**Water-sampling boat, product brief**

**Who and why**
- Environmental agencies, water companies and survey consultants sample lakes, reservoirs and slow rivers. A crewed boat costs them a team and a day, and is unsafe near weirs and outfalls.
- They need a small, battery-driven, unmanned surface boat that goes to a waypoint, takes a water sample and brings it home.
- We build 150 a year and sell through specialist dealers, who also do the repairs.
- It is a premium product: reliability and clean samples matter more than price.

**Sampling**
- 10 L (10 kg) a trip, from at least 0.5 m below the surface, taken within 10 minutes.
- Water from the last site must not taint the sample.
- The user lifts the sample out without opening the hull.

**On the water**
- 1.5 m/s with the sampling gear down; 4 m/s with it stowed.
- 4 hours on one charge, at an average load of 300 W.
- Floats in 0.2 m of water, fully loaded, gear stowed.
- Nothing thicker than 10 mm may reach the propulsion.
- Lowered gear survives hitting a log at working speed.
- Stays afloat when flooded.
- Fresh and brackish water, rain, strong sun, 0 to 40 °C.

**Handling and service**
- At most 1.2 x 0.65 m in plan and 22 kg without water; two people carry it.
- The battery is changed without tools.
- A dealer replaces a propulsion unit from outside the hull.
- One button on deck cuts every drive.

**Must carry**
- Our dome camera: 110 mm base, three M4 threads on a 60 mm circle.
- Two forward-looking range sensors, M20 x 1.5.
- Links for a hand-held remote and for telemetry.

## Design

**Loads first**

Ten litres is more than half of what the empty boat weighs, so the sample has to sit near the middle or the trim changes with every trip. I set a mass budget of 17.3 kg without water, 7.3 kg of it battery. The other loads are a carrying load of 314 N with the canister full, at the 22 kg limit, so far taken as only 290 N, a 5 g slam on the battery (7.3 × 9.81 × 5 = 360 N), and the drag on whatever reaches down for the water.

**Getting water from half a metre down**

A weighted hose on a drum is the obvious way. At 1.5 m/s, half a metre of 9.6 mm hose drags with ½ × 1,000 × 1.5² × 1.1 × 0.0096 × 0.5 = 6 N. To trail at no more than 15 degrees it needs a sinker of about 11 N. That is over a kilogram besides the drum, and it is a loose line ahead of the propulsion.

I choose a stiff rod instead, hinged under the hull and swung aft into a tunnel along the keel. It is 14.3 mm aluminium tube with a 1.5 mm wall, and its mouth is 475 mm below the keel datum. The drag under the keel is 8.4 N on a lever of 0.295 m, so 2.5 N m at the hinge. A 4.4 N m servo drives through 26 and 64 teeth, giving 4.4 × 64/26 = 10.8 N m at stall; I rate the joint at 3.6 N m. A slip hub between wheel and shaft lets go at 6 N m, about 11 N at the rod's mouth. That bends the tube to 6,000 / 175 mm³ = 34 MPa, and loads the teeth with 6 / 0.032 = 190 N, or 190 / (7.94 × 0.35) = 68 MPa at the brass pinion's tooth roots, against a yield of at least 124. The pinion runs on its own pin in an outrigger, so the servo sees only torque.

The hinge shaft is hollow. Water passes through it to a swivel, with an O-ring on each side of the wet room. Both acetal bushes are through-hull fittings, and their nuts clamp gasket, hull and seat together.

**Keeping the sample clean**

A diaphragm pump would lift the water, but its valves hold old water and it can't run backwards. A peristaltic pump touches the sample only with its hose, and reversing it empties the line. A 6.4 mm bore on a 72 mm track moves about 32 mm² × 196 mm = 6.3 mL a turn, so at most 1.9 L a minute at 300 rpm. A three-way valve first sends water overboard: the rod holds only 53 mL, under two seconds of pumping. The fill tube beyond the valve is emptied but not rinsed. It holds about 40 mL, 0.4% of a full sample.

The canister stands in an open well amidships. Inside the hull it would need the hatch opened for every sample, and a spill would reach the electronics. The well drains into the keel tunnel through a check valve.

**Moving through weed**

Loaded, I estimate that the stern draws about 85 mm. An open 100 mm propeller with 10 mm over its tips would leave 5 mm in 200 mm of water, with nothing to keep weed off. So I use two jet pods, sunk in pockets in the hull and 322 mm apart. They steer by differential thrust, which removes the rudder.

Each 65 mm impeller has 42 mm pitch. At 8,500 rpm and without slip it moves 15.5 L/s, which leaves the 50 mm nozzle at 7.9 m/s. It takes about 0.6 N m. The motor gives 9.55/300 = 0.032 N m per ampere, so that is 19 A, and the 22 A limit gives 0.7 N m. It drives directly, with no gearbox to seal. The shaft runs in two 608 bearings behind two lip seals.

The intake grille has 7 mm openings, and a hood closes the end of the duct inside the pocket. A tap in each jet feeds a cold plate under that side's motor controller.

**Shells for 150 boats a year**

Injection tools a metre long never pay at this volume, and hand-laid laminate costs hours per shell. I form hull, deck, well and hatch from ASA sheet, which stands sunlight. Forming asks for draft, 1.2 degrees on the outer walls, and for rounded edges. The well is 188 mm deep and only 195 mm long, too deep a draw to belong to the deck, so it is a separate piece bonded underneath.

The deck's skirt laps 18 mm over the hull's lip, with a 1.5 mm gap for adhesive that takes up the scatter of both shells. Varnished plywood bulkheads and stringers, laser-cut and halved together, carry the inner loads. Complicated small pieces such as handles, control box and sensor bridge are printed in nylon. Pod bodies, shafts and bushes are turned or milled, the pods' middle rings from an extrusion, and the impellers are cast.

**Air, heat and leaks**

A sealed hull warmed by 30 K would gain about 10 kPa (30/293 of an atmosphere) if it were rigid, and thin sheet would bulge long before. A membrane vent in the hatch lets it breathe, sheltered under the sensor bridge. The hatch's foam is squeezed from 8 to 4.8 mm by five quarter-turn latches, with ribs under the 2.2 mm lid to spread their pull. Four foam blocks weigh 155 g at 20 g/L, which is 7.7 L of buoyancy.

**Wiring**

The battery feeds a fuse and a contactor, then both controllers. Power runs aft past the well to starboard, signals forward to port. The compass sits in the bow, far from the motor currents. The deck button takes the supply from the control board, so the contactor drops as well.

**Building and repairing it**

Seat, bushes, frames, pump and hoses go into the open hull. The well and the deck fittings go onto the deck on the bench. Then the deck is lowered, the seam gunned, and the drain fitted from the tunnel. Pods are built and leak-tested aside and go on from outside with four M5 screws each. The control box lies under a screwed plate aft. With battery and tray out, the servo and its bracket lift out through the hatchway, and two dowels restore the gear mesh.

**Check against the brief**

- 10 L: met; it stands about 187 mm high in the canister, with air above.
- 0.5 m depth: met, about 0.55 m at the estimated light waterline.
- Ten minutes: 5.3 at the ideal flow; to be tested, as the rollers take some of it.
- Clean sample: to be tested, because of the unrinsed fill tube. If it taints, the valve must move to the fill cap.
- Sample out without opening the hull: met.
- 1.5 m/s with gear down: the hinge is met, 2.5 N m against 3.6; the speed is to be tested.
- 4 m/s: to be tested. Without slip each jet still pushes 15.5 × 3.9 = 60 N there; the real figure is lower, and the hull's drag has yet to be worked out against it.
- 4 hours: met only by a new, warm pack. 33 V is the charged voltage; at 3.7 V a cell, a 40 Ah pack would hold 8 × 3.7 × 40 = 1,184 Wh, or 3.9 hours at 300 W. Four hours need 1,200 / 29.6 = 40.5 Ah, and a tenth more for cold and age, so the pack has 45 Ah: 1,332 Wh, or 4.4 hours when new. That tenth is too little: at 80% of its capacity, where packs commonly count as worn, 3.6 hours are left. The pack must grow, and still be run down at 0 °C.
- Plan size: met, 1,082 x 550 mm over cooling hoses and rail.
- 22 kg: not shown. The budget is 17.3 kg, but formed shells are heavy, and my tally is nearer 20 kg. It must be summed again with the larger pack and stronger handles, and the boat weighed.
- 0.2 m of water: met by estimate, about 130 mm loaded.
- 10 mm debris: met, 7 mm openings. In reverse, water would enter by the open nozzle, and the gap round the motor is 15.5 mm. So the motor controllers are of a kind that runs one way only, ahead, which costs the boat its brake and its way back off a bank. That it stops or turns away within the range sensors' 10 m must be tested at 4 m/s.
- Hitting a log: to be tested. The hub gives way from ahead, but nothing gives sideways, and a hard side knock can bend the rod. A log met at 45 degrees is still let past, as it adds only the same 6 N m sideways: 1.41 × 34 = 48 MPa, and the tube yields at about 160. A rod bent from the side is changed from outside, by one screw. To survive instead, it needs a sideways release or a stiffer tube, which isn't designed yet.
- Flooded: to be tested. I estimate about 1.2 L in hand, and it may not float upright, so its flooded balance must be calculated and the foam placed to suit.
- Climate and brackish water: to be tested. Stainless screws in aluminium need insulating paste. Intakes, nozzles and cold plates are still bare aluminium and must be anodised.
- Carrying: missed. There is a handle on each side, but 290 N falls short of 20 kg and the water, and a torn handle drops the boat on someone's feet. Handles, screws and deck must bear the usual four times the load, at the 22 kg limit 4 × 32 × 9.81 = 1,260 N, and be proof-loaded. That is 630 N a handle and 315 N a screw, in a wall of 2 mm sheet that forming thins further, and the handle bows out past its screws and twists that wall. What backing the wall needs, and how thick the handle must be, has still to be worked out.
- Battery without tools: met; latches, hatch plug, strap and battery plug are all worked by hand.
- Pod from outside: met; its screws, hose and cable plug are all outside.
- One stop button: met; it cuts thrusters, pump and servo.
- Camera, sensors and radio links: met, with three M4 screws on a 60 mm circle, two M20 x 1.5 sensors facing ahead, 2.4 GHz for the remote and 433 MHz for telemetry.
- Price: not costed.

The stronger handles, the larger pack and the anodising aren't in the model that follows, and they hold up its release.

design.py (build123d, millimetres) builds the pieces and their assembly, and ends with product, the parts list, where each made piece names the folder of its shop programs. Its other words: bodies: what moves as one, the first standing still; joins: how the copies of a body hold; joints: a tree, each at 0 in the pose drawn; stops: copies that meet at the end of a range; couples: gears, screws, belts and cables; cables: drawn only; order: each copy with the way it comes from, and how far; show: about six seconds of the product at work; carries: the load of its use; yearly: how many are made in a year; spec: the ratings, loads, sizes and flows of such a product; drives: what moves each axis; tools: tool points with their payload; balances: it walks, flies, swims or balances; tolerances: datums, sizes and fits that matter, by piece. Part 1 of 5:

FILE: design.py
"""Portable water-sampling surface boat: twin jet pods, a folding sampling rod, a peristaltic pump and a 10 L canister."""

import math
from bisect import bisect
from collections import namedtuple
from functools import cache

from build123d import *


# Sizes are in the boat's frame: x forward from the transom, y to port, z up from the keel.
MIDSHIP, ROD_DEPTH = 517, 475
BOAT = Pos(MIDSHIP, 0, ROD_DEPTH) * Rot(0, 0, 180)
SIDES = (1, -1)  # port, starboard
BOND, SEAL_WASHER = 0.1, 1  # a glue line; the washer under each screw that passes the deck or the hatch
PITCH = {3: 0.5, 4: 0.7, 5: 0.8, 6: 1, 8: 1.25, 12: 1.75}  # ISO metric coarse
CLEAR = {3: 3.4, 4: 4.5, 5: 5.5, 6: 6.6}  # ISO 273 medium

WALL, DRAFT, TRIM = 2, 1.2, 4  # TRIM: how far a mould stands past its shell's rim
RAIL_Z, RAIL_HEIGHT, RAIL_THICK, RAIL_END = 164, 21, 5, 245
SHEER_Z = RAIL_Z + RAIL_HEIGHT
LIP_INSET, SEAM_Z = WALL + 1.5, (169, 181)  # a bond line of 1 to 2 takes up the scatter of both shells
SKIRT_AFT, SKIRT_BOW, SHOULDER_R = -LIP_INSET, 1037, 6
SHEER_START, SHEER_HEADING, SHEER_STRAIGHT, SHEER_LAND = 264.3, 0.7, 451, 8
SHEER_ARCS = ((2900, 4.7), (630, 11), (240, 25), (390, 17))  # radius, degrees

# Hull
LIP_Z, KNUCKLE_Z, STEM = 182, 148, SKIRT_BOW - LIP_INSET
HULL_LINES = (  # x, keel z, inner chine y and z, outer chine y and z, knuckle inside the lip
    (-10, 27.5, 206, 43.5, 232, 45.5, 6),
    (120, 27.5, 206, 43.5, 232, 45.5, 6),
    (220, 22, 206, 47, 234, 48, 6),
    (350, 15, 206, 54, 234, 54, 6),
    (500, 8, 204, 63, 231, 63, 7),
    (650, 0, 197, 78, 221, 79, 8),
    (750, -1, 183, 92, 202, 94, 10),
    (830, 2, 158, 104, 172, 107, 13),
    (870, 8, 141, 110, 153, 114, 15),
    (905, 20, 123, 115, 133, 120, 17),
    (940, 42, 101, 121, 109, 126, 19),
    (980, 82, 66, 130, 72, 134, 22),
    (STEM, 143, 4, 145.5, 7, 147, 27),
)
CHINE_R, TRANSOM_R, EDGE_R = 8, 6, 4.5  # the sheet needs round edges
TUNNEL_CROWN, TUNNEL_DRAFT = 64, 4
TUNNEL = ((-10, 1, 18), (510, 34, 5))  # x, flat and radius of its crown; it flattens forward, so that the drain seats on it
HEAD_AFT, HEAD_FORE, HEAD_WIDTH, HEAD_TOP, HEAD_R = 503, 576, 62, 82, 5  # the tunnel's head round the rod's hinge
POD_Y, POD_Z, POD_R, POD_PLAY, POD_ROLL, POCKET_KNEE, POCKET_END = 161, 30, 43, 2, 4.44, 30, 212
SLOT_Y, SLOT_WIDTH, SLOT_END, SLOT_TOP, SLOT_SLOPE = 158, 17, 114, 122, 7  # the way of a thruster's cable
COOLING_Y, COOLING_IN_Z, COOLING_OUT_Z = 206, 90, 147

# Deck
DECK_Z, DECK_LEVEL, DECK_SLOPE, DECK_AFT, DECK_DROOP, DECK_NOSE = 273, 625, 2.4, 52, 902, (930, 267)
SHOULDER_Z = 276
SHOULDER = ((-12, 248), (150, 251), (305, 252), (450, 250), (593, 245), (689, 234), (762, 213), (820, 180), (864, 143), (890, 109), (908, 72), (918, 36), (922, 6))
RECESS_AFT, RECESS_FORE, RECESS_Y, RECESS_FLOOR, RECESS_SPLAY, RECESS_DRAFT, RECESS_R = 343, 570, 218, 196, 38, 3, 12
HANDLE_WIDTH, HANDLE_HEIGHT, HANDLE_SWELL, HANDLE_BOW, HANDLE_DROP, HANDLE_WALL, HANDLE_BOLT_DROP = 21, 24, 8, 7, 3, 3, 16
HANDLE_BOLT_Y, HANDLE_HOLES_X = (240, 235), (352, 562)  # aft, forward
HANDLE_SEAM = (1.6, 0.7)  # the groove along its outer side
PLATE_X, PLATE_LENGTH, PLATE_WIDTH, PLATE_R, PLATE_THICK, PLATE_GAP, PLATE_LEDGE, PLATE_LAP = 146, 148, 335, 14, 2.28, 0.6, 9, 8
PLATE_SCREWS = [(side * x, y) for side in SIDES for x, y in ((64, 157), (67, 0), (64, -157))]
PLATE_GASKET, PLATE_GROOVE, PLATE_RIM, PLATE_BOSS = 4, 2.8, 2.3, 6.5  # the foam; the depth of its seat; the rim that the plate is screwed down on; the ledge round a screw
FITTING_Y, PLUG_X, ANTENNA_X, BUTTON_X, PAD_Z, PAD_R = 221, 86, 126, 244, 256.5, 18
PLUG_THREAD, ANTENNA_THREAD, BUTTON_THREAD, FILL_THREAD = 20, 16, 19, 16
WHIP_TOP, WHIP_COIL, ROD_ANTENNA_TOP = 846, (559, 596), 648
FILL_X, FILL_Y, FILL_Z = 308, 198, 338
LIGHT_TIPS, LIGHT_R, LIGHT_DEPTH, LIGHT_FLOOR, LIGHT_INSET, LIGHT_SPREAD = ((762, 215), (866, 146)), 275, 15, 262, 9, 8.5
LENS_THICK = 2  # the lens stands proud of the deck by its thickness
LIGHT_WINDOW_R, LIGHT_WINDOW_WIDTH, LIGHT_WINDOW_SPREAD = 274.5, 7, 8  # the slot in the deck's shoulder behind a lens
LEAD_CLIPS, BOW_CLIP_X = (876, 104, 32), 919  # under the deck: x, y and heading of the clips at the sides, and the one in the bow

# Well and canister; the well is a piece of its own because of its deep draw
WELL_X, WELL_LENGTH, WELL_WIDTH, WELL_R, WELL_FLOOR, WELL_DRAFT, WELL_WALL = 407.5, 195, 350, 14, 76, 3, 1.5
WELL_FLANGE, WELL_FLANGE_R = 18, 44
DRAIN_X, DRAIN_THREAD, DRAIN_FLOAT, DRAIN_SEAL = 460, 12, 2, (32, 4)  # in the well's sump; DRAIN_FLOAT: how far the well may lie off its place
SUMP_D, SUMP_DEPTH = 38, 5.3  # the drain's nut lies in it, clear of the canister
SKIN_D, SKIN_PITCH, SKIN_FLANGE, SKIN_GASKET, BACK_NUT = 18, 1.5, (26, 3), 2, (32, 4.4)  # both through-hull fittings
CAN_LENGTH, CAN_WIDTH, CAN_R, CAN_WALL = 174, 328, 18, 2
CAN_GUTTER, CAN_GUTTER_R = 3, 70  # in its base: it lets water reach the well's drain
CAN_EAVE, CAN_SHOULDER, CAN_TOP, CAN_SLANT = 182, 208, 238, 45  # heights over its base
GRIP_Y, GRIP_HALF, GRIP_FLOOR, GRIP_DROP, GRIP_SECTION, GRIP_FLARE = -3, 53, 188, 2, (26, 21), (20, 10)
NECK_D, NECK_PITCH, NECK_HEIGHT, NECK_BOSS, NECK_MOUTH = 44, 3, 26, 6, 32
FILL_NECK_Y, POUR_NECK = 134, (-126, 195)
CAP_D, CAP_HEIGHT, CAP_TOP, CAP_LOBES, CAP_LOBE_D, CAP_LOBE_THICK, CAP_SCALLOP = 52, 23, 4, 6, 63, 4, 9

# Bow hatch with latches, sensor bridge and camera
HATCH_AFT, HATCH_FORE, HATCH_TOP, HATCH_RIM, HATCH_R, HATCH_LEAN, HATCH_WALL = 637, 890, 287, 274, 26, 4, 2.2
HATCH_CORNER, HATCH_WIDEST, HATCH_BULGE, HATCH_NOSE = 172, (704, 211), (806, 166), 58
COAMING_TOP, COAMING_FOOT, COAMING_LEAN, OPENING_INSET = 280, 4, 28, 20
HATCH_GASKET, HATCH_GASKET_WIDTH, SKIRT_PLAY = 8, 7, 3  # EPDM sponge of grade 2A0 (14 kPa at a quarter), squeezed by two fifths; the room between the hatch's skirt and the coaming's foot
RIB_THICK, RIB_DEPTH, RIB_END, RIB_TAPER, RIB_HALVING = 2, 28, 6, 40, 12  # the ribs under the hatch carry the latches' pull to its corners
AFT_RIB, FORE_RIB, LONG_RIB, LONG_RIB_Y, SIDE_RIB_Y = (688, 174), (812, 129), (661, 866), 33, 112  # x and half length of both cross ribs; the ends of a long one
LATCHES = ((671, 101, 180), (671, -101, 180), (781, 139, 57), (781, -139, -57), (856, 0, 0))  # x, y, the way its cam points
KNOB_D, KNOB_DISC, KNOB_WING, KNOB_HEIGHT, STEM_D, STEM_FLATS, LATCH_BUSH_D = 30, 2, 4, 10, 10, 7, 14
CAM_WIDTH, CAM_THICK, CAM_DROP = 15, 1.9, HATCH_TOP - COAMING_TOP + WALL
CAM_NECK, CAM_SKEW, CAM_RAMP, CAM_TIP, CAM_TIP_WIDTH, CAM_TIP_R, LATCH_STOP_D, LATCH_STOP = 10, 45, 25, 9, 15.5, 5, 24, 2.5
BRIDGE_AFT, BRIDGE_FORE, BRIDGE_WIDTH, BRIDGE_HEIGHT, BRIDGE_RAKE, BRIDGE_R, BRIDGE_WALL, BRIDGE_FRONT = 702, 777, 202, 48, 14, 18, 2, 4
LOBE_INNER, HUMP_FOOT, HUMP_CREST, HUMP_RISE, PLINTH_D, PLINTH_HEIGHT = 59, 80, 45, 13, 108, 1.5
BRIDGE_SCREWS = [(x, side * 50) for x in (718, 764) for side in SIDES]
BRIDGE_CABLE_X, BRIDGE_CABLE_D = 748, 20
HULL_VENT_AT, HULL_VENT_THREAD, HULL_VENT_REACH, HULL_VENT_HOLE = (730, 76), 12, 10, 12.2  # the hull breathes through an M12 x 1.5 membrane vent, out of the spray under the bridge
BRIDGE_WEEP = (6, 1)  # a notch in the aft foot of each lobe lets air in and water out
CAMERA_X, CAMERA_Z, CAMERA_TILT, CAMERA_D, DOME_D, DOME_AT = 770, 317.5, 32, 110, 46, (21, 0, 33)
CAMERA_SCREWS = [(30 * math.cos(math.radians(a)), 30 * math.sin(math.radians(a))) for a in (60, 180, 300)]
HORN_Y, HORN_Z, HORN_LENGTH, HORN_THREAD, HORN_NUT = 80, 315, 43, 20, 6

# Thruster, along its shaft from the transom
DUCT_D, RING_BORE, RING_AFT, RING_FORE, SPIGOT = 81.5, 79, 52, 110, 10
EAR_TOP, EAR_THICK, EAR_SPAN, POD_PAD = 8.7, 5, 124, 1.5
POD_SCREW_X, POD_SCREWS_Z = 54.5, (63, 99)
VANES, VANE_THICK, TOP_VANE_THICK = (0, 90, 180, 270), 6.5, 13
NOZZLE_SCREW_Z, INTAKE_SCREW_Z = RING_AFT - SPIGOT / 2, RING_FORE + SPIGOT / 2
MOTOR_D, STATOR_D, STATOR_BORE, ROTOR_D, STACK_Z, STACK = 48, 42, 24, 23.4, 57, 36
SHAFT_D, SHAFT_SHOULDER, AFT_BEARING_Z, FORE_BEARING_Z, SEALS_Z = 8, 10, 45, 104, 112
BEARING = (8, 22, 7)  # 608
LIP_SEAL = (8, 16, 5)
TAIL_END, CAN_END, CAN_RELIEF, HEAD_END, HEAD_RING_Z = 40, 119, (43.2, 112), 124, 107.5  # the relief lets the O-ring pass the screw holes untouched
IMPELLER_D, HUB_D, HUB_BORE, IMPELLER_Z, HUB_NOSE = 65, 30, 7, 125.5, 143.5
BLADE_RISE, BLADE_PITCH, BLADE_SECTOR, BLADES = 10.5, 42, 23, 3  # it takes about 0.6 N m at 8,500 rpm
DRIVE_PIN_Z, CABLE_Z, CABLE_D, SLEEVE_D = 127.5, 98.5, 8, 10
TAP_R, TAP_D, TAP_BEAD, TAP_BORE, COOLING_HOSE = 31, 4.6, 5.3, 3, (7, 4)
INTAKE_END, INTAKE_CHIN, INTAKE_RAKE = 207, 141, 40
GRILLE_THICK, GRILLE_PITCH, GRILLE_BAR, GRILLE_TAB, GRILLE_SCREW_UP, GRILLE_LIFT, GRILLE_ROWS, HOOD_R = 1.21, 9, 2, (10, 19), 14, 0.15, 8, 41.5
BACKING_BAR = (12.7, 15.875, 52)
COLD_PLATE = (84, 25.4, 15.875)
ESC_SCREWS = ((37, 8), (-37, -8))

# Sampling rod
PIVOT_X, PIVOT_Z, ROD_D, ROD_WALL, ROD_LEAN, ROD_NECK, ROD_BEND_R, ROD_SOCKET = 527, 58, 14.287, 1.5, 18, 40, 50, 6
SPINDLE_D, SPINDLE_RING_Y, JOURNAL_D, JOURNAL_RING_Y, JOURNAL_TIP, STUB_D, STUB_END, WATERWAY_D = 22, -40, 14, 31, 36, 12, -64, 6
BUSH_D, BUSH_PITCH, BUSH_FLANGE, BUSH_FLANGE_D, BUSH_GASKET, BUSH_NUT = 28, 1.5, 3, 37, 5, 5
SEAT_AFT, SEAT_FORE, SEAT_HALF, SEAT_FOOT, SEAT_TOP = 502, 572, 41, 37, 93
SEAT_CHEEK, SEAT_BED, SEAT_STEP = 35, 1.5, (-12, 3.5)  # a bed of 1 to 2 takes up the scatter of the hull's inside; SEAT_STEP: y and depth of the step beside the servo
GEAR_Y, GEAR_WIDTH, GEAR_MODULE, WHEEL_TEETH, PINION_TEETH = -58, 7.94, 1, 64, 26
WHEEL_BORE, WHEEL_BACK, WHEEL_SPLAY, WHEEL_MIDDLE = 24, 19, 27.5, 37  # a sector, which clears the hull's bottom; WHEEL_MIDDLE: in teeth from the rod's neck
SERVO_Z = PIVOT_Z + GEAR_MODULE * (WHEEL_TEETH + PINION_TEETH) / 2
SERVO_EARS_Y, SERVO_SCREWS = -SEAT_HALF, [(x, y) for x in (-14, 34) for y in (-5, 5)]  # standard 40 x 20 servo
HORN_SCREWS = ((7, 0), (0, 7), (-7, 0), (0, -7))
BRACKET_DEPTH, BRACKET_ARM, BRACKET_BRIDGE, BRACKET_SCREW_Y, BRACKET_DOWEL_Y, BRACKET_DOWEL = 17, (568, 577), 3, -36, -28.5, (4, 10)
OUTRIGGER_Y, OUTRIGGER_THICK, PINION_PIN = -69, 4.76, (6, 14)
DUMP_Z = 62

# Pump and rinse valve
PUMP_Y, PUMP_Z, PUMP_HALF, PUMP_FOOT, PUMP_THICK, PUMP_BACK, PUMP_LEDGE, TRACK_R = 177, 214, 42, 48, 25.3, 5, 9.2, 36
HOSE_D, HOSE_BORE, HOSE_Z, PINCH = 9.6, 6.4, 17, 2.6  # PINCH: a fifth less than the hose's two walls
ROLLER_D, ROLLER_PIN, ROLLERS, PUMP_ROTOR_D, PUMP_ROTOR_Z = 20, 5, (90, 210, 330), 57, (6, 9.5, 25)
ROLLER_R = TRACK_R - PINCH - ROLLER_D / 2
PUMP_SCREWS, COVER_SCREWS = ((-10, 42), (10, -42)), ((34, 40), (-34, 40), (19, -42), (-19, -42))
GEARMOTOR_SCREWS = ((14, 0), (0, 14), (-14, 0), (0, -14))
VALVE_X, VALVE_Z, VALVE, VALVE_PORT, VALVE_SOCKET, VALVE_SCREWS = 705, 100, (40, 42, 28), 10, 15, ((14, 16), (-14, -16))  # on the port stringer, under the hatchway
BARB_D, BEAD_D, BARB_BORE, BARB_LENGTH, HOSE_BEND = 7, 7.6, 5, 14, 20  # bought barbs are drawn without their ridges
COLLAR, SUCTION_Z = (14, 3), 128

# Frames, battery and electrics
PLY, AFT_BULKHEAD_X, FORE_BULKHEAD_X, STRINGER_Y, STRINGER_AFT, STRINGER_FORE = 3, 270, 619, 96, 48, 812
STRINGER_TOP, HALVING_Z = WELL_FLOOR - WELL_WALL - BOND, 57
STRINGER_WINDOWS, LIMBERS, LIMBER_R = ((110, 240, 48, 64, 7), (510, 596, 45, 101), (634, 676, 58, 98), (736, 796, 74, 114)), (250, 400, 606, 635), 6
BREASTHOOK_X, BREASTHOOK_LENGTH, BREASTHOOK_Z = 935, 60, 174
BATTERY_X, BATTERY_Y, BATTERY = 589, -10, (150, 240, 125)  # here it trims the boat level, and balances the pump
TRAY_Z, TRAY_THICK, TRAY_LIP, TRAY_STOP, TRAY_WINDOW, STRAP = 120, 1.21, 22, 15, (-62, 50, -68, 88), (25, 1.2)
CLEAT, CLEAT_X, CLEAT_SCREWS, RUNNER = (30, 9.525, 12.7), (525, 645), ((10, -7.5), (-10, -7.5)), (144, 16, 4)
STERN_FLOAT, STERN_FLOAT_Z, STERN_FLOAT_RAKE = (76, 276, 150), 78, (42, 48)
SIDE_FLOAT, BOW_FLOAT, FLOAT_PLAY = ((208, 85), (224, 85), (252, 150), (252, 190), (208, 190)), (870, 965), 3  # the section of a side float; the ends of the bow's
SHELF_AFT, SHELF_WIDTH = 92, 256
SHELF_Z = STRINGER_TOP + BOND + PLY
MOUNT_HEIGHT, MOUNTS = 15, [(x, side * 112) for x in (-35, 35) for side in SIDES]
BOX, BOX_WALL, BOX_EAR, BOX_LEDGE, BOX_RIM, LID_THICK, LID_GASKET = (114, 208, 48), 2, 4, 5.5, 1.2, 3, 3
BOX_Z = SHELF_Z + MOUNT_HEIGHT
LID_SCREWS = [(side * x, end * y) for x, y in ((52, 99), (52, 33)) for side in SIDES for end in SIDES] + [(0, end * 99) for end in SIDES]
BOARD, BOARD_Y, BOARD_Z = (92, 108, 1.6), 38, 7
BOARD_HOLES = [(side * 42, y) for side in SIDES for y in (50, -50)]
ENTRY_SEAL, ENTRY_YS, ENTRY_PITCH, ENTRY_NOTCH = (50, 8, 4), (-66, 0, 66), 10, 3  # three rubber combs in the rim of the box's front wall
ENTRY_Z, PLUG_ROW_X = BOX[2] - ENTRY_NOTCH / 2, 22
BOARD_PLUGS = {name: 11 * k - 4 for k, name in enumerate(("supply", "button", "pump", "contactor", "valve", "lamps", "servo", "hatch", "leak"))}
PLUGS = {"whip": -87, "receiver": -71, "service": -57, "starboard controller": -47, "satellites": -37, "port controller": -27, **BOARD_PLUGS}
NOTCHES = [ENTRY_PITCH * k for k in range(-2, 3)]
ENTRIES = dict(zip(PLUGS, (y + notch for y in ENTRY_YS for notch in NOTCHES)))
LINK_PLUGS = {"autopilot": (-5, -6), "radio": (-27, -6)}
AUTOPILOT, AUTOPILOT_Y, RADIO, RECEIVER, SATELLITE_PUCK = (82, 44, 16), -40, (54, 12, 20), (70, 20, 16), (50, 14)
RECEIVER_SCREWS, RECEIVER_EAR, THERMAL_PAD = ((44, 0), (-44, 0)), 2.5, 1.5  # the receiver hangs under the aft plate, which cools it
POWER_X, FUSE_Y, POWER_FOOT, CONTACTOR_TOP, FUSE_TOP = 238, -76, 4, 45, 20
LEAK_Z, LEAK_SENSOR = 8, (10, 20, 26)  # on the keel, where the bilge is deepest


# ---------------------------------------------------------------- helpers

UP = (Align.CENTER, Align.CENTER, Align.MIN)
DOWN = (Align.CENTER, Align.CENTER, Align.MAX)


def tan(degrees):
    return math.tan(math.radians(degrees))


def sin(degrees):
    return math.sin(math.radians(degrees))


def cos(degrees):
    return math.cos(math.radians(degrees))


def fair(rows, x):
    """The row at x, on smooth curves through rows that never overshoot them."""
    rates = [[(v - u) / (b[0] - a[0]) for u, v in zip(a, b)] for a, b in zip(rows, rows[1:])]
    slopes = [rates[0], *([2 * p * q / (p + q) if p * q > 0 else 0 for p, q in zip(a, b)] for a, b in zip(rates, rates[1:])), rates[-1]]
    k = min(max(bisect([row[0] for row in rows], x) - 1, 0), len(rows) - 2)
    h = rows[k + 1][0] - rows[k][0]
    t = (x - rows[k][0]) / h
    return [(1 + 2 * t) * (1 - t) ** 2 * a + t * (1 - t) ** 2 * h * p + t * t * (3 - 2 * t) * b + t * t * (t - 1) * h * q for a, b, p, q in zip(rows[k], rows[k + 1], slopes[k], slopes[k + 1])]


def mitre(first, second, wall):
    """How a crease between two faces with these inward normals moves when both go in by wall."""
    return (first + second) * (wall / (1 + first.dot(second)))


def outline(corners, plane=Plane.XY):
    """A face through corners (x, y) or (x, y, radius); a negative radius is a chamfer."""
    with BuildSketch(plane) as sketch:
        Polygon(*[corner[:2] for corner in corners], align=None)
        for x, y, radius in (corner for corner in corners if len(corner) == 3):
            (fillet if radius > 0 else chamfer)(sketch.vertices().sort_by_distance((x, y, 0))[0], abs(radius))
    return sketch.sketch


def rounded_rectangle(length, width, radius, out=0):
    with BuildSketch() as sketch:
        RectangleRounded(length + 2 * out, width + 2 * out, radius + out)
    return sketch.sketch


def half_section(profile):
    """The face that a turned piece is revolved from; profile lists (diameter, z) or (diameter, z, radius)."""
    return outline([(d / 2, *rest) for d, *rest in profile], Plane.XZ)


Drilling = namedtuple("Drilling", "at along d depth tap tap_depth sink", defaults=(0, 0, 0))  # depth: of the full diameter


def tapped(at, along, thread, length, through=False):
    """A tapped hole of a coarse thread, drilled on past the tap's tip."""
    pitch = PITCH[thread]
    length += 2.5 * pitch * through
    return Drilling(at, along, round(thread - pitch + 0.01, 1), round(length + 2 * pitch, 1), thread, length)


def drill_shapes(holes):
    """What the drills, taps and countersinks take out."""
    shapes = []
    for hole in holes:
        wide = hole.tap or hole.d
        profile = [(0, -1), (0, hole.depth + 0.3 * hole.d), (hole.d, hole.depth)]
        if hole.tap:
            profile += [(hole.d, hole.tap_depth), (hole.tap, hole.tap_depth)]
        profile += [(wide, (hole.sink - wide) / 2), (hole.sink + 2, -1)] if hole.sink else [(wide, -1)]
        shapes.append(Solid.revolve(half_section(profile).face(), 360, Axis.Z).moved(facing(hole.at, hole.along)))
    return shapes


def polar(radius, degrees, z=0):
    return Vector(radius * cos(degrees), radius * sin(degrees), z)


def ring_groove(seat_d, cord, z, way=1):
    """The corners of an O-ring's groove in a shaft that runs in seat_d: a fifth of squeeze, three quarters full."""
    root, half = seat_d - 1.6 * cord, 0.66 * cord * way
    return [(seat_d - 0.06, z - half), (root, z - half), (root, z + half), (seat_d - 0.06, z + half)]


def route(points, radius):
    """A path through points with its corners rounded."""
    with BuildLine() as line:
        FilletPolyline(*points, radius=radius)
    return line.wire()


def tube(path, d, bore):
    """A hose or pipe along a path."""
    with BuildSketch(Plane(path @ 0, z_dir=path % 0)) as section:
        Circle(d / 2)
        Circle(bore / 2, mode=Mode.SUBTRACT)
    with BuildPart() as part:
        sweep(section.sketch, path)
    return part.part


def grown(face, amount):
    """A flat face with its outline moved out by amount."""
    face = face.faces()[0]
    return Face(face.outer_wire().offset_2d(amount)) if amount else face


def creases(shape, least, where):
    """The edges at which two faces meet at more than least degrees; where picks them by their middles."""
    seen, found = {}, []
    for face in shape.faces():
        for edge in face.edges():
            if edge in seen and where(middle := edge @ 0.5) and seen[edge].normal_at(middle).get_angle(face.normal_at(middle)) > least:
                found.append(edge)
            seen[edge] = face
    return found


def shell_between(outside, room, rim):
    """The wall between a body and the room inside it, open at the plane rim, whose z points into the room."""
    skins, mouths = [], []
    for body in (outside, room):
        faces = body.solid().split(rim).faces()
        mouths.append(next(f for f in faces if f.geom_type == GeomType.PLANE and f.is_coplanar(rim)))
        skins += [f for f in faces if f != mouths[-1]]
    return Solid(Shell([*skins, Face(mouths[0].outer_wire(), [mouths[1].outer_wire()])]))


def facing(point, way, across=None):
    """The place of a piece whose z axis points along way."""
    return Plane(Vector(point), x_dir=across, z_dir=Vector(way)).location


def deck_z(x):
    return DECK_Z - max(DECK_LEVEL - x, 0) * tan(DECK_SLOPE)


def on_deck(x, y=0, lift=0):
    """A place on the sloping part of the deck."""
    return Pos(x, y, deck_z(x)) * Rot(0, -DECK_SLOPE, 0) * Pos(0, 0, lift)


def mouth(place, depth, d, lift=0):
    """A plain hole that goes down the z axis of a place."""
    return Drilling(tuple((place * Pos(0, 0, lift)).position), tuple(-Plane(place).z_dir), d, depth)


def down(spots, z=0):
    """Places at spots in a plane, for screws that go down the z axis."""
    return [Pos(x, y, z) for x, y in spots]


def up(spots, z=0):
    """The same, for screws that go up it."""
    return [Pos(x, y, z) * Rot(180, 0, 0) for x, y in spots]


def within(frames, places):
    """Every place in every frame."""
    return [frame * place for frame in frames for place in places]


# ---------------------------------------------------------------- hull, deck, well, rail

@cache
def sheer(inset=0):
    """The port edge of the deck's skirt in plan, moved in by inset; it runs on past both ends."""
    way = Vector(cos(SHEER_HEADING), sin(SHEER_HEADING))
    start = Vector(SKIRT_AFT, SHEER_START - inset)
    with BuildLine() as line:
        edge = Line(start - way * 10, start + way * SHEER_STRAIGHT)
        for arc in SHEER_ARCS:
            edge = JernArc(edge @ 1, edge % 1, arc[0] - inset, -arc[1])
            edge = Line(edge @ 1, edge @ 1 + (edge % 1) * (SHEER_LAND if arc != SHEER_ARCS[-1] else 105))
    return line.wire()


@cache
def sheer_rows(inset):
    return [tuple(sheer(inset) @ (k / 240))[:2] for k in range(241)]


def hull_creases(x):
    """Keel, both chines, knuckle and lip at x, to port."""
    _, keel, inner_y, inner_z, outer_y, outer_z, flare = fair(HULL_LINES, x)
    lip = fair(sheer_rows(LIP_INSET), x)[1]
    lean = tan(DRAFT) * math.hypot(1, fair(sheer_rows(LIP_INSET), x + 1)[1] - lip)
    return [Vector(x, y, z) for y, z in ((0, keel), (inner_y, inner_z), (outer_y, outer_z), (lip - flare, KNUCKLE_Z), (lip - (LIP_Z - RAIL_Z) * lean, RAIL_Z), (lip + TRIM * lean, LIP_Z + TRIM))]


def hull_section(x, wall=0):
    """The hull's port half section at x as (y, z), wall inside the skin."""
    creases = hull_creases(x)
    runs = [b - a for a, b in zip(hull_creases(x - 0.5), hull_creases(x + 0.5))]
    points = []
    for k, (point, run) in enumerate(zip(creases, runs)):
        normals = [run.cross(creases[j + 1] - creases[j]).normalized() for j in (k - 1, k) if 0 <= j < len(creases) - 1]
        if k == 0:
            normals.append(Vector(normals[0].X, -normals[0].Y, normals[0].Z))
        shift = mitre(normals[0], normals[-1], wall)
        point = point + shift - run * shift.X
        points.append((point.Y, point.Z))
    return points


def both_sides(points):
    """A closed outline from its port half, which starts on the centre line."""
    return [*points, *((-p[0], *p[1:]) for p in reversed(points) if abs(p[0]) > 1e-6)]


def hull_frame(x, wall):
    """The hull's whole section at x, with keel, chine and the foot of the lip rounded."""
    keel, inner, chine, knuckle, foot, top = (Vector(x, y, z) for y, z in hull_section(x, wall))
    top += Vector(0, 0, wall)

    def corner(before, point, after, radius):
        a, b = before - point, after - point
        reach = min(max((radius - wall) / tan(a.get_angle(b) / 2), 1.5), 0.4 * a.length, 0.4 * b.length)
        return point + a.normalized() * reach, point, point + b.normalized() * reach

    def across(point):
        return Vector(point.X, -point.Y, point.Z)

    bottom, bilge, lip = corner(across(inner), keel, inner, CHINE_R), corner(inner, chine, knuckle, CHINE_R), corner(knuckle, foot, top, CHINE_R)
    runs = [(bottom[2], inner), (inner, bilge[0]), bilge, (bilge[2], knuckle), (knuckle, lip[0]), lip, (lip[2], top)]
    runs = [bottom, *runs, (top, across(top)), *([across(p) for p in reversed(run)] for run in reversed(runs))]
    return Face(Wire([Edge.make_bezier(*run) if len(run) == 3 else Edge.make_line(*run) for run in runs]))


def ridge(block, top, radius):
    """A block as it stands up in the hull's mould: drafted from the height top, its edges rounded."""
    with BuildPart() as part:
        add(block)
        draft([f for f in part.faces() if abs(f.normal_at().Z) < 0.01], Plane.XY.offset(top), DRAFT)
        fillet([e for e in part.edges() if e not in part.edges().group_by(Axis.Z)[0]], radius)
    return part.part


def tunnel_section(x, flat, radius, wall):
    top, corner = TUNNEL_CROWN + wall, flat / 2 + (radius + wall) * tan(45 - TUNNEL_DRAFT / 2)
    foot = corner + (top + 10) * tan(TUNNEL_DRAFT)
    return outline([(-foot, -10), (foot, -10), (corner, top, radius + wall), (-corner, top, radius + wall)], Plane.YZ.offset(x))


@cache
def tunnel(wall):
    """The arched groove along the keel that the rod stows in, with its head round the rod's hinge."""
    head = Solid.make_box(HEAD_FORE - HEAD_AFT + 2 * wall, HEAD_WIDTH + 2 * wall, HEAD_TOP + 10 + wall, Plane((HEAD_AFT - wall, -HEAD_WIDTH / 2 - wall, -10)))
    with BuildPart() as part:
        loft([tunnel_section(*sizes, wall) for sizes in TUNNEL], ruled=True)
        add(ridge(head, HEAD_TOP + wall, HEAD_R + wall))
        fillet(creases(part.part, 12, lambda p: p.X > 0 and p.Z > 0), EDGE_R + 1 - wall)
    return part.part


@cache
def pod_pocket(wall):
    """The hollow that the port thruster lies in, with the slot for its cable."""
    radius, sweep, aft = POD_R + POD_PLAY, 50, -36
    with BuildSketch(Plane((0, POD_Y, POD_Z), x_dir=(1, 0, 0), z_dir=(0, 1, 0))) as half:
        with BuildLine():
            arc = CenterArc((POCKET_KNEE, radius - sweep), sweep + wall, 90, 20)
            tail = arc @ 1 + (arc % 1) * ((aft - (arc @ 1).X) / (arc % 1).X)
            Polyline(arc @ 0, (POCKET_END + wall, radius + wall), (POCKET_END + wall + 4, 0), (aft, 0), tail, arc @ 1)
        make_face()
        fillet(half.vertices().sort_by_distance((POCKET_END, radius, 0))[0], 8 + wall)
    top, start, end = SLOT_TOP + wall / cos(SLOT_SLOPE), -20, SLOT_END + wall
    side_view = outline([(start, POD_Z), (end, POD_Z), (end, top - end * tan(SLOT_SLOPE)), (start, top - start * tan(SLOT_SLOPE))], Plane.XZ.offset(-SLOT_Y - SLOT_WIDTH / 2 - wall))
    with BuildPart() as part:
        revolve(half.sketch, Axis((0, POD_Y, POD_Z), (1, 0, 0)))
        add(ridge(Solid.extrude(side_view.face(), (0, -SLOT_WIDTH - 2 * wall, 0)), top, 7 + wall))
        fillet(creases(part.part, 12, lambda p: p.X > aft + 1), 7 - wall)
    return part.part


def on_transom(y, z, inward=0):
    """A place on the raked transom, its z axis pointing into the boat and its x axis up."""
    return facing(((LIP_Z - z) * tan(DRAFT), y, z), (cos(DRAFT), 0, sin(DRAFT)), (-sin(DRAFT), 0, cos(DRAFT))) * Pos(0, 0, inward)


@cache
def hull_body(wall):
    """The lower hull as a solid; with wall, the room inside it."""
    stations = [wall - 2 + (STEM + 2 - 2 * wall) * (1 - 0.8 * (1 - k / 36) ** 1.9 - 0.2 * (1 - k / 36)) for k in range(37)]
    with BuildPart() as part:
        loft([hull_frame(x, wall) for x in stations])
        split(bisect_by=Plane(on_transom(0, LIP_Z, wall)))
        fillet(creases(part.part, 12, lambda p: p.X < 10 and p.Z < LIP_Z), TRANSOM_R - wall)
        add([tunnel(wall), pod_pocket(wall), pod_pocket(wall).mirror(Plane.XZ)], mode=Mode.SUBTRACT)
        fillet(creases(part.part, 30, lambda p: p.X < HEAD_FORE + 10 and p.Z < SLOT_TOP + 10), EDGE_R - wall)
    return part.part


def pod_place(side):
    """A thruster's frame: z forward along its shaft, y up; it is rolled to lie square to the bottom."""
    return Pos(0, side * POD_Y, POD_Z) * Rot(side * POD_ROLL, 0, 0) * facing((0, 0, 0), (1, 0, 0), (0, 1, 0))


def pod_screw_places(up):
    """The eight screws of the thrusters, heads down, at a height over the pods' axes."""
    return [pod_place(side) * facing((hand * POD_SCREW_X, up, z), (0, -1, 0)) for side in SIDES for hand in SIDES for z in POD_SCREWS_Z]


def head_side(z):
    """Half the width of the tunnel's head at a height, on its wet side."""
    return HEAD_WIDTH / 2 + (HEAD_TOP - z) * tan(DRAFT)


# The through-hull fittings of drain and rinse water: on the wet side, z into the boat
SKIN_PLACES = [Pos(DRAIN_X, 0, TUNNEL_CROWN), facing((HEAD_FORE + (HEAD_TOP - DUMP_Z) * tan(DRAFT), 0, DUMP_Z), (cos(DRAFT), 0, sin(DRAFT)), (0, 1, 0))]


def hull_holes():
    holes = [mouth(place, 6, CLEAR[5]) for place in pod_screw_places(EAR_TOP)]
    holes += [mouth(on_transom(side * COOLING_Y, z, WALL), 4, 8.2, 0.5) for side in SIDES for z in (COOLING_IN_Z, COOLING_OUT_Z)]
    holes += [Drilling((PIVOT_X, side * (head_side(PIVOT_Z) + WALL + 1), PIVOT_Z), (0, -side, 0), BUSH_D + 1, 6) for side in SIDES]
    holes += [mouth(place, 4, SKIN_D + 0.5, WALL) for place in SKIN_PLACES]
    return holes


def make_hull():
    with BuildPart() as part:
        add(shell_between(hull_body(0), hull_body(WALL), Plane((0, 0, LIP_Z), z_dir=(0, 0, -1))))
        add(drill_shapes(hull_holes()), mode=Mode.SUBTRACT)
    return part.part


def deck_profile(wall):
    """The deck seen from the side: skirt, raked stern, rising deck, level fore deck and bow facet."""
    lean = RAIL_HEIGHT * tan(DRAFT)
    skin = outline([(SKIRT_AFT - lean, RAIL_Z - RAIL_HEIGHT), (SKIRT_BOW + lean, RAIL_Z - RAIL_HEIGHT), (SKIRT_BOW - lean, SHEER_Z, 8), (*DECK_NOSE, 8), (DECK_DROOP, DECK_Z, 100), (DECK_LEVEL, DECK_Z, 300), (DECK_AFT, deck_z(DECK_AFT), 8), (SKIRT_AFT + lean, SHEER_Z, 8)], Plane.XZ)
    return grown(skin, -wall)


@cache
def shoulders(wall):
    """The deck's skirt and its sloping sides, ruled from the sheer up to the shoulder line."""
    with BuildLine():
        shoulder = Spline(*[(x, y, SHOULDER_Z) for x, y in SHOULDER])
    spots = [k / 60 for k in range(61)]
    foot, knee, top = [], [], []
    for t in spots:
        skirt = (sheer() % t).cross(Vector(0, 0, 1))
        upward = Vector(0, 0, 1) + skirt * tan(DRAFT)
        low, high = sheer() @ t + Vector(0, 0, RAIL_Z) + upward * RAIL_HEIGHT, shoulder @ t
        rise = high - low
        slope = (sheer() % t).cross(rise).normalized()
        crown = (shoulder % t).cross(rise).normalized() * wall
        foot.append(low + skirt * wall - upward * (RAIL_HEIGHT + TRIM + wall))
        knee.append(low + mitre(skirt, slope, wall))
        top.append(high + crown - rise * (crown.Z / rise.Z))
    wires = []
    for points in (foot, knee, top):
        port = Edge.make_spline(points, parameters=spots)
        starboard = port.mirror(Plane.XZ)
        wires.append(Wire([port, Edge.make_line(port @ 1, starboard @ 1), starboard, Edge.make_line(starboard @ 0, port @ 0)]))
    body = Solid.make_loft(wires, ruled=True)
    return body.fillet(8 - wall, [e for e in body.edges() if abs(e.center().Z - SHEER_Z) < 5 and e.length > STEM / 2])


@cache
def deck_form(wall):
    """The deck's plain outer form; with wall, the room inside it."""
    with BuildPart() as part:
        add(shoulders(wall))
        extrude(deck_profile(wall), 300, both=True, mode=Mode.INTERSECT)
        fillet(creases(part.part, 3, lambda p: p.Z > RAIL_Z and abs(p.Y) > 1), SHOULDER_R - wall)
    return part.part


@cache
def handle_recess(wall):
    """The port hand recess, open upward and outboard."""
    floor, out = Plane.XY.offset(RECESS_FLOOR - wall), wall * tan(45 - RECESS_DRAFT / 2)
    back, along = RECESS_Y - out, out * tan(45 - RECESS_SPLAY / 2)
    mouth = RECESS_Y + 70
    splay = (mouth - back) * tan(RECESS_SPLAY)
    corners = [(RECESS_AFT - along, back, RECESS_R + 8 + out), (RECESS_FORE + along, back, RECESS_R + 8 + out), (RECESS_FORE + along + splay, mouth), (RECESS_AFT - along - splay, mouth)]
    with BuildPart() as part:
        extrude(outline(corners, floor), 90, dir=(0, 0, 1))
        draft([f for f in part.faces() if abs(f.normal_at().Z) < 0.1], floor, -RECESS_DRAFT)
        fillet([e for e in part.edges().group_by(Axis.Z)[0] if e.center().Y < mouth - 5], RECESS_R + wall)
    return part.part


@cache
def hatch_outline(inset):
    with BuildSketch() as sketch:
        with BuildLine():
            Polyline((HATCH_AFT, 0), (HATCH_AFT, HATCH_CORNER), HATCH_WIDEST)
            ThreePointArc(HATCH_WIDEST, HATCH_BULGE, (HATCH_FORE, HATCH_NOSE))
            Polyline((HATCH_FORE, HATCH_NOSE), (HATCH_FORE, 0), (HATCH_AFT, 0))
        make_face()
        mirror(about=Plane.XZ)
        fillet([v for v in sketch.vertices() if abs(v.Y) > 1], HATCH_R)
    return grown(sketch.sketch, -inset)


def coaming(wall):
    """The raised rim under the hatch."""
    foot = Plane.XY.offset(DECK_Z - 4)
    with BuildPart() as part:
        extrude(foot * hatch_outline(COAMING_FOOT - 4 * tan(COAMING_LEAN) + wall / cos(COAMING_LEAN)), COAMING_TOP - wall - foot.origin.Z, dir=(0, 0, 1), taper=COAMING_LEAN)
        fillet(part.edges().group_by(Axis.Z)[-1], EDGE_R - wall)
    return part.part


def antenna_pad(wall):
    """The level pad under the port antenna and plug."""
    with BuildPart() as part:
        with BuildSketch(Plane.XY.offset(PAD_Z - wall - 9)):
            with Locations(((PLUG_X + ANTENNA_X) / 2, FITTING_Y)):
                SlotCenterToCenter(ANTENNA_X - PLUG_X, 2 * (PAD_R + 9 - wall * tan(22.5)))
        extrude(amount=9, taper=45)
        fillet(part.edges().group_by(Axis.Z)[-1], EDGE_R - 1 - wall)
    return part.part


@cache
def deck_body(wall):
    """The deck as a solid; with wall, the room inside it."""
    with BuildPart() as part:
        add([deck_form(wall), coaming(wall), antenna_pad(wall), antenna_pad(wall).mirror(Plane.XZ)])
        fillet(creases(part.part, 20, lambda p: abs(p.Z + wall - deck_z(p.X)) < 0.3), 3 + wall)
        add([handle_recess(wall), handle_recess(wall).mirror(Plane.XZ)], mode=Mode.SUBTRACT)
        fillet(creases(part.part, 20, lambda p: p.Z > SHEER_Z and abs(p.Y) > RECESS_Y - 20 and FILL_X - 20 < p.X < DECK_LEVEL), EDGE_R - wall)
    return part.part


def light_place():
    """The centre of the arc that the port light lies on, with x toward the light's middle; and half of its chord."""
    aft, fore = (Vector(*tip) for tip in LIGHT_TIPS)
    out, half = Vector(0, 0, 1).cross(fore - aft).normalized(), (fore - aft).length / 2
    return facing((aft + fore) / 2 - out * math.sqrt(LIGHT_R**2 - half**2), (0, 0, 1), out), half


def light_places():
    """The same place for both lights, port first."""
    port = light_place()[0]
    return [Pos(port.position.X, side * port.position.Y) * Rot(0, 0, side * port.orientation.Z) for side in SIDES]


def light_spots(angles):
    """Points in plan along both lights, port first."""
    spots = [(light_place()[0] * Pos(polar(LIGHT_R - LIGHT_INSET, angle))).position for angle in angles]
    return [(spot.X, side * spot.Y) for side in SIDES for spot in spots]


def light_windows():
    """The slots that the lamps shine through, in plan."""
    with BuildSketch() as sketch:
        with BuildLine():
            arc = CenterArc((0, 0), LIGHT_WINDOW_R, -LIGHT_WINDOW_SPREAD, 2 * LIGHT_WINDOW_SPREAD)
        SlotArc(arc, LIGHT_WINDOW_WIDTH)
    return [place * sketch.sketch for place in light_places()]


def handle_bolt_places(side):
    """Where a handle's two bolts pass the end walls of its recess; z points into the boat."""
    places = []
    for corner, end, y in zip((RECESS_AFT, RECESS_FORE), (-1, 1), HANDLE_BOLT_Y):
        z = deck_z(corner) - HANDLE_BOLT_DROP
        x = corner + end * ((y - RECESS_Y) * tan(RECESS_SPLAY) + (z - RECESS_FLOOR) * tan(RECESS_DRAFT) / cos(RECESS_SPLAY))
        places.append(facing((x, side * y, z), (end * cos(RECESS_SPLAY), -side * sin(RECESS_SPLAY), -tan(RECESS_DRAFT))))
    return places


def deck_openings():
    """The well, the aft opening and the hatchway, in plan."""
    return [
        Pos(WELL_X, 0) * rounded_rectangle(WELL_LENGTH, WELL_WIDTH, WELL_R),
        Pos(PLATE_X, 0) * rounded_rectangle(PLATE_LENGTH, PLATE_WIDTH, PLATE_R, PLATE_GAP),
        hatch_outline(OPENING_INSET),
    ]


def deck_holes():
    holes = [Drilling((x, side * FITTING_Y, PAD_Z), (0, 0, -1), thread + 0.5, 4) for side in SIDES for x, thread in ((PLUG_X, PLUG_THREAD), (ANTENNA_X, ANTENNA_THREAD))]
    holes += [mouth(on_deck(BUTTON_X, side * FITTING_Y), 4, BUTTON_THREAD + 0.5) for side in SIDES] + [mouth(on_deck(FILL_X, FILL_Y), 4, FILL_THREAD + 0.5)]
    holes += [Drilling((x, y, DECK_Z), (0, 0, -1), CLEAR[3], 3) for x, y in light_spots((-LIGHT_SPREAD, LIGHT_SPREAD))]
    return holes + [mouth(place, 3, CLEAR[6], WALL) for side in SIDES for place in handle_bolt_places(side)]


def make_deck():
    with BuildPart() as part:
        add(shell_between(deck_body(0), deck_body(WALL), Plane.XY.offset(RAIL_Z)))
        extrude([Pos(0, 0, COAMING_TOP + 1) * opening.face() for opening in deck_openings()], 45, dir=(0, 0, -1), mode=Mode.SUBTRACT)
        extrude([Pos(0, 0, LIGHT_FLOOR - 2) * slot.face() for slot in light_windows()], DECK_Z - LIGHT_FLOOR + 3, dir=(0, 0, 1), mode=Mode.SUBTRACT)
        add(drill_shapes(deck_holes()), mode=Mode.SUBTRACT)
    return part.part


def make_seam():
    """The bead of adhesive between the hull's lip and the deck's skirt."""
    low, high = SEAM_Z
    with BuildPart() as part:
        with Locations((MIDSHIP, 0, low)):
            Box(2 * STEM, STEM, high - low, align=UP)
        add(deck_form(WALL), mode=Mode.INTERSECT)
        add(hull_body(0), mode=Mode.SUBTRACT)
    return part.part


def rail_path():
    """The rail's inside from the middle of the bow aft along the port side: lengths, and (radius, degrees) of its bends."""
    heading = sum(angle for _, angle in SHEER_ARCS) - SHEER_HEADING
    last = sheer().edges().sort_by(Axis.X)[-1]
    start = min(last.vertices(), key=lambda v: v.X)
    run = (SKIRT_BOW - start.X) / cos(heading)
    bow, stern = (SHOULDER_R, 90 - heading), (SHOULDER_R, 90 - SHEER_HEADING)
    bow_cut, stern_cut = (radius * tan(angle / 2) for radius, angle in (bow, stern))
    path = [start.Y - run * sin(heading) - bow_cut, bow, run - bow_cut]
    for arc in reversed(SHEER_ARCS):
        path += [arc, SHEER_LAND]
    return [*path[:-1], SHEER_STRAIGHT - stern_cut, stern, SHEER_START - RAIL_END - stern_cut]


def make_rail():
    with BuildPart() as part:
        with BuildSketch():
            with BuildLine():
                ends = []
                for out in (0, RAIL_THICK):
                    point, way = Vector(SKIRT_BOW + out, 0), Vector(0, 1)
                    for leg in rail_path():
                        edge = JernArc(point, way, leg[0] + out, leg[1]) if isinstance(leg, tuple) else Line(point, point + way * leg)
                        point, way = edge @ 1, edge % 1
                    ends.append(point)
                Line(*ends)
                mirror(about=Plane.XZ)
            make_face()
        extrude(amount=RAIL_HEIGHT, dir=(0, 0, 1))
    return part.part


SUMP_Z = WELL_FLOOR - SUMP_DEPTH


def well_body(wall):
    """The well's hollow, grown by wall, reaching up past the deck."""
    top = deck_z(WELL_X) + 12
    shrink = (deck_z(WELL_X) - WELL_FLOOR) * tan(WELL_DRAFT)
    with BuildPart() as part:
        extrude(Pos(WELL_X, 0, WELL_FLOOR - wall) * rounded_rectangle(WELL_LENGTH - 2 * shrink, WELL_WIDTH - 2 * shrink, WELL_R - 6, wall), top - WELL_FLOOR + wall)
        draft([f for f in part.faces() if abs(f.normal_at().Z) < 0.01], Plane.XY.offset(WELL_FLOOR), -WELL_DRAFT)
        fillet(part.edges().group_by(Axis.Z)[0], 6 + wall)
        floor, d = SUMP_Z - wall, SUMP_D + 2 + 2 * wall * tan(22.5)
        with Locations((DRAIN_X, 0, floor)):
            add(Solid.revolve(half_section([(0, 0), (d, 0, 2 + wall), (d + 2 * SUMP_DEPTH + 2, SUMP_DEPTH + 1), (0, SUMP_DEPTH + 1)]).face(), 360, Axis.Z))
        fillet(creases(part.part, 20, lambda p: p.Z < WELL_FLOOR + 1), 3.5 - wall)
    return part.part


def well_mould(wall, margin):
    """All that lies outside of the well and under its flange; wall 0 gives its inner skin."""
    with BuildPart() as part:
        with Locations((WELL_X, 0, WELL_FLOOR - 20)):
            Box(WELL_LENGTH + 2 * margin, WELL_WIDTH + 2 * margin, DECK_Z, align=UP)
        split(bisect_by=Plane(on_deck(WELL_X, 0, -WALL - BOND - wall)), keep=Keep.BOTTOM)
        add(well_body(wall), mode=Mode.SUBTRACT)
        fillet(part.faces().sort_by(Axis.Z)[-1].inner_wires()[0].edges(), 4 - wall)
    return part.part

WELL_HOLES = [Drilling((DRAIN_X, 0, SUMP_Z), (0, 0, -1), SKIN_D + 2 * DRAIN_FLOAT, 3)]


def flange_outline():
    return Pos(WELL_X, 0) * rounded_rectangle(WELL_LENGTH + 2 * WELL_FLANGE, WELL_WIDTH + 2 * WELL_FLANGE, WELL_FLANGE_R)


def make_well():
    with BuildPart() as part:
        add(well_mould(0, WELL_FLANGE + 2))
        add(well_mould(WELL_WALL, WELL_FLANGE + 5), mode=Mode.SUBTRACT)
        extrude(flange_outline(), DECK_Z, mode=Mode.INTERSECT)
        add(drill_shapes(WELL_HOLES), mode=Mode.SUBTRACT)
    return part.part


SKIN_SEAT = -0.8 * SKIN_GASKET  # where a through-hull fitting's flange lies, from the hull's wet side
SKIN_HEAD = [(0, SKIN_SEAT - SKIN_FLANGE[1]), (SKIN_FLANGE[0], SKIN_SEAT - SKIN_FLANGE[1], -1), (SKIN_FLANGE[0], SKIN_SEAT), (SKIN_D - 0.06, SKIN_SEAT)]
DRAIN_TOP = SUMP_Z + BACK_NUT[1] + 0.6 - TUNNEL_CROWN
DRAIN = [*SKIN_HEAD, (SKIN_D - 0.06, DRAIN_TOP, -0.6), (0, DRAIN_TOP)]
DRAIN_HOLES = [tapped((0, 0, DRAIN_TOP), (0, 0, -1), DRAIN_THREAD, DRAIN_TOP - SKIN_HEAD[0][1], through=True)]


def make_drain():
    """It goes in from the tunnel once the deck is on, and its nut draws gasket, hull, seal and well together.

    Its valve lets rain and overflow out down to the waterline, and the rest when the boat is lifted.
    """
    with BuildPart() as part:
        revolve(half_section(DRAIN), Axis.Z)
        add(drill_shapes(DRAIN_HOLES), mode=Mode.SUBTRACT)
    return part.part


def rubber_ring(bore, d, thick):
    with BuildPart() as part:
        with BuildSketch():
            Circle(d / 2)
            Circle(bore / 2, mode=Mode.SUBTRACT)
        extrude(amount=thick)
    return part.part


@cache
def make_skin_gasket():
    return rubber_ring(SKIN_D, SKIN_FLANGE[0], SKIN_GASKET)


def make_drain_seal():
    """It lies between the tunnel's crown and the well's sump, and is squeezed by a fifth."""
    return rubber_ring(SKIN_D + 0.5, *DRAIN_SEAL)


# ---------------------------------------------------------------- handles, lights, aft plate

def handle_section(x, wall):
    """The port handle's section at x; it bows outboard to leave 30 for the fingers, and swells toward both ends."""
    reach = min(abs(2 * x - RECESS_AFT - RECESS_FORE) / (RECESS_FORE - RECESS_AFT + 40), 1.05)
    swell, top = HANDLE_SWELL * reach**6, deck_z(x) - HANDLE_DROP - wall
    outer = fair(SHOULDER, x)[1] + 4.5 + HANDLE_BOW * (1 - reach**4) - wall
    bottom, inner = top + 2 * wall - HANDLE_HEIGHT - swell, outer + 2 * wall + 4 - HANDLE_WIDTH - swell
    width, depth = HANDLE_SEAM
    seam = [] if wall else [(outer + 2.5 + y, (top + bottom) / 2 + z) for y, z in ((2.5 * width / (top - bottom), -width / 2), (-depth, 0), (-2.5 * width / (top - bottom), width / 2))]
    return outline([(inner, top, 6 - wall), (inner, bottom, 6 - wall), (outer + 5, bottom, 6 - wall), *seam, (outer, top, 8 - wall)], Plane.YZ.offset(x))


@cache
def make_port_handle():
    aft, fore = RECESS_AFT - 42, RECESS_FORE + 42
    first, last = HANDLE_HOLES_X[0] - 3, HANDLE_HOLES_X[1] + 3
    with BuildPart() as part:
        loft([handle_section(aft + (fore - aft) * k / 14, 0) for k in range(15)])
        add(handle_recess(-0.08), mode=Mode.INTERSECT)
        loft([handle_section(first + (last - first) * k / 6, HANDLE_WALL) for k in range(7)], mode=Mode.SUBTRACT)
        with Locations(*[(x, fair(SHOULDER, x)[1], deck_z(x)) for x in HANDLE_HOLES_X]):
            Cylinder(2, HANDLE_HEIGHT + HANDLE_SWELL, align=DOWN, mode=Mode.SUBTRACT)  # right through, so that it drains
        with Locations(*handle_bolt_places(1)):  # for heat-set inserts
            Cylinder(3.5, 12, align=DOWN, mode=Mode.SUBTRACT)
    return part.part


def make_starboard_handle():
    with BuildPart() as part:
        add(mirror(make_port_handle(), Plane.XZ, mode=Mode.PRIVATE))
    return part.part


@cache
def make_port_lens():
    place, half = light_place()
    tip, top = math.sqrt(LIGHT_R**2 - half**2), DECK_Z + LENS_THICK
    section = outline([(LIGHT_R - LIGHT_DEPTH, LIGHT_FLOOR), (LIGHT_R + 30, LIGHT_FLOOR), (LIGHT_R + 30, top), (LIGHT_R - LIGHT_DEPTH, top)], Plane.XZ.rotated((0, 0, -20)))
    with BuildPart() as part:
        revolve(section.moved(place), Axis(place.position, (0, 0, 1)), 40)
        for side in SIDES:
            for way in ((0.55, -side * 0.85, 0), (0, -side, 0.9)):
                split(bisect_by=Plane(place * facing((tip, side * half, top), way)))
        add(shoulders(-LENS_THICK), mode=Mode.INTERSECT)
        add(deck_form(0), mode=Mode.SUBTRACT)
        add(drill_shapes([Drilling((x, y, top), (0, 0, -1), CLEAR[3], 4) for x, y in light_spots((-LIGHT_SPREAD, LIGHT_SPREAD))[:2]]), mode=Mode.SUBTRACT)
    return part.part


def make_starboard_lens():
    with BuildPart() as part:
        add(mirror(make_port_lens(), Plane.XZ, mode=Mode.PRIVATE))
    return part.part


def plate_outline(out):
    return rounded_rectangle(PLATE_LENGTH, PLATE_WIDTH, PLATE_R + max(-out - 10, 0), out)


PLATE_HOLES = [Drilling((x, y, PLATE_THICK), (0, 0, -1), CLEAR[3], PLATE_THICK + 1, sink=6.8) for x, y in PLATE_SCREWS]


def make_aft_plate():
    with BuildPart() as part:
        extrude(plate_outline(0), PLATE_THICK)
        add(drill_shapes(PLATE_HOLES), mode=Mode.SUBTRACT)
    return part.part


def aft_opening(out=0):
    """The way down through the aft frame, round the bosses of the plate's screws."""
    with BuildSketch() as sketch:
        add(plate_outline(out - PLATE_LEDGE))
        with Locations(*PLATE_SCREWS):
            Circle(PLATE_BOSS - out, mode=Mode.SUBTRACT)
        fillet(sketch.vertices(), 4 + out)
    return sketch.sketch


def make_aft_gasket():
    with BuildPart() as part:
        with BuildSketch():
            add(plate_outline(-PLATE_RIM - 0.2))
            add(aft_opening(0.5), mode=Mode.SUBTRACT)
            with Locations(*PLATE_SCREWS):
                Circle(CLEAR[3] / 2, mode=Mode.SUBTRACT)
        extrude(amount=PLATE_GASKET)
    return part.part


FRAME_THICK, FRAME_FLANGE = 12, 4
FRAME_HOLES = [Drilling((x, y, 0), (0, 0, -1), 4, 5.5) for x, y in PLATE_SCREWS]  # blind, for heat-set inserts


def make_aft_frame():
    """The ledge under the aft opening; z = 0 is the gasket's seat."""
    with BuildPart() as part:
        extrude(Pos(0, 0, PLATE_GROOVE) * plate_outline(PLATE_GAP + PLATE_LAP), -FRAME_FLANGE)
        extrude(Pos(0, 0, PLATE_GROOVE) * plate_outline(0), -FRAME_THICK)
        extrude(plate_outline(-PLATE_RIM), PLATE_GROOVE, mode=Mode.SUBTRACT)
        extrude(aft_opening(), -FRAME_THICK, mode=Mode.SUBTRACT)
        add(drill_shapes(FRAME_HOLES), mode=Mode.SUBTRACT)
    return part.part


DOUBLER_R, DOUBLER_THICK = 16, 3.04


@cache
def make_pad_doubler():
    """It spreads a knock on an antenna over the whole pad; its origin is under the antenna."""
    with BuildPart() as part:
        with BuildSketch():
            with Locations(((PLUG_X - ANTENNA_X) / 2, 0)):
                SlotCenterToCenter(ANTENNA_X - PLUG_X, 2 * DOUBLER_R)
            for x, thread in ((PLUG_X, PLUG_THREAD), (ANTENNA_X, ANTENNA_THREAD)):
                with Locations((x - ANTENNA_X, 0)):
                    Circle(thread / 2 + 0.25, mode=Mode.SUBTRACT)
        extrude(amount=DOUBLER_THICK)
    return part.part


# ---------------------------------------------------------------- hatch, latches, bridge

def hatch_body(wall):
    foot, rim = HATCH_RIM - TRIM - wall, COAMING_FOOT - SKIRT_PLAY - HATCH_WALL
    with BuildPart() as part:
        extrude(Pos(0, 0, foot) * hatch_outline(rim + wall - (TRIM + wall) * tan(HATCH_LEAN)), HATCH_TOP - wall - foot, dir=(0, 0, 1), taper=HATCH_LEAN)
        fillet(part.edges().group_by(Axis.Z)[-1], 3.5 - wall)
    return part.part


HATCH_HOLES = [Drilling((x, y, HATCH_TOP), (0, 0, -1), d, HATCH_WALL + 1) for d, spots in ((CLEAR[4], BRIDGE_SCREWS), (LATCH_BUSH_D, [latch[:2] for latch in LATCHES]), (BRIDGE_CABLE_D, [(BRIDGE_CABLE_X, 0)]), (HULL_VENT_HOLE, [HULL_VENT_AT])) for x, y in spots]


def make_hatch():
    with BuildPart() as part:
        add(shell_between(hatch_body(0), hatch_body(HATCH_WALL), Plane.XY.offset(HATCH_RIM)))
        add(drill_shapes(HATCH_HOLES), mode=Mode.SUBTRACT)
    return part.part


def make_hatch_gasket():
    with BuildPart() as part:
        extrude(hatch_outline(OPENING_INSET - HATCH_GASKET_WIDTH), HATCH_GASKET, dir=(0, 0, 1))
        extrude(hatch_outline(OPENING_INSET), HATCH_GASKET, dir=(0, 0, 1), mode=Mode.SUBTRACT)
    return part.part


def rib(start, end, slots=(), crossing=False):
    """A rib that hangs from y = 0 and tapers to both ends; a crossing one has its halving slots in its free edge."""
    with BuildPart() as part:
        with BuildSketch():
            add(outline([(start, 0), (start, -RIB_END, 2), (start + RIB_TAPER, -RIB_DEPTH, 20), (end - RIB_TAPER, -RIB_DEPTH, 20), (end, -RIB_END, 2), (end, 0)]))
            for x in slots:
                with Locations((x, -RIB_HALVING)):
                    Rectangle(RIB_THICK + 2 * BOND, RIB_DEPTH, align=(Align.CENTER, Align.MAX if crossing else Align.MIN), mode=Mode.SUBTRACT)
        extrude(amount=RIB_THICK, dir=(0, 0, 1))
    return part.part


def make_aft_rib():
    return rib(-AFT_RIB[1], AFT_RIB[1], (-LONG_RIB_Y, LONG_RIB_Y))


def make_fore_rib():
    return rib(-FORE_RIB[1], FORE_RIB[1], (-LONG_RIB_Y, LONG_RIB_Y))


@cache
def make_long_rib():
    return rib(*LONG_RIB, (AFT_RIB[0], FORE_RIB[0]), crossing=True)


@cache
def make_side_rib():
    """It butts on both cross ribs."""
    with BuildPart() as part:
        aft, fore = AFT_RIB[0] + RIB_THICK / 2 + BOND, FORE_RIB[0] - RIB_THICK / 2 - BOND
        extrude(outline([(aft, 0), (aft, -RIB_DEPTH), (fore - RIB_TAPER, -RIB_DEPTH, 20), (fore, -RIB_DEPTH / 2), (fore, 0)]), RIB_THICK, dir=(0, 0, 1))
    return part.part


STEM_END, LATCH_RING_Z = -CAM_DROP - CAM_THICK + 0.2, -3.5
KNOB = [(0, STEM_END), (STEM_D - 0.66, STEM_END), (STEM_D - 0.06, STEM_END + 0.3), *ring_groove(STEM_D, 1, LATCH_RING_Z), (STEM_D - 0.06, 0), (KNOB_D, 0), (KNOB_D, KNOB_HEIGHT - 1), (KNOB_D - 2, KNOB_HEIGHT), (0, KNOB_HEIGHT)]
KNOB_HOLES = [tapped((0, 0, STEM_END), (0, 0, 1), 4, 8.3)]
BUSH_FOOT, STOP_HALF = 0.15 - CAM_DROP, CAM_WIDTH / 2 + 0.05
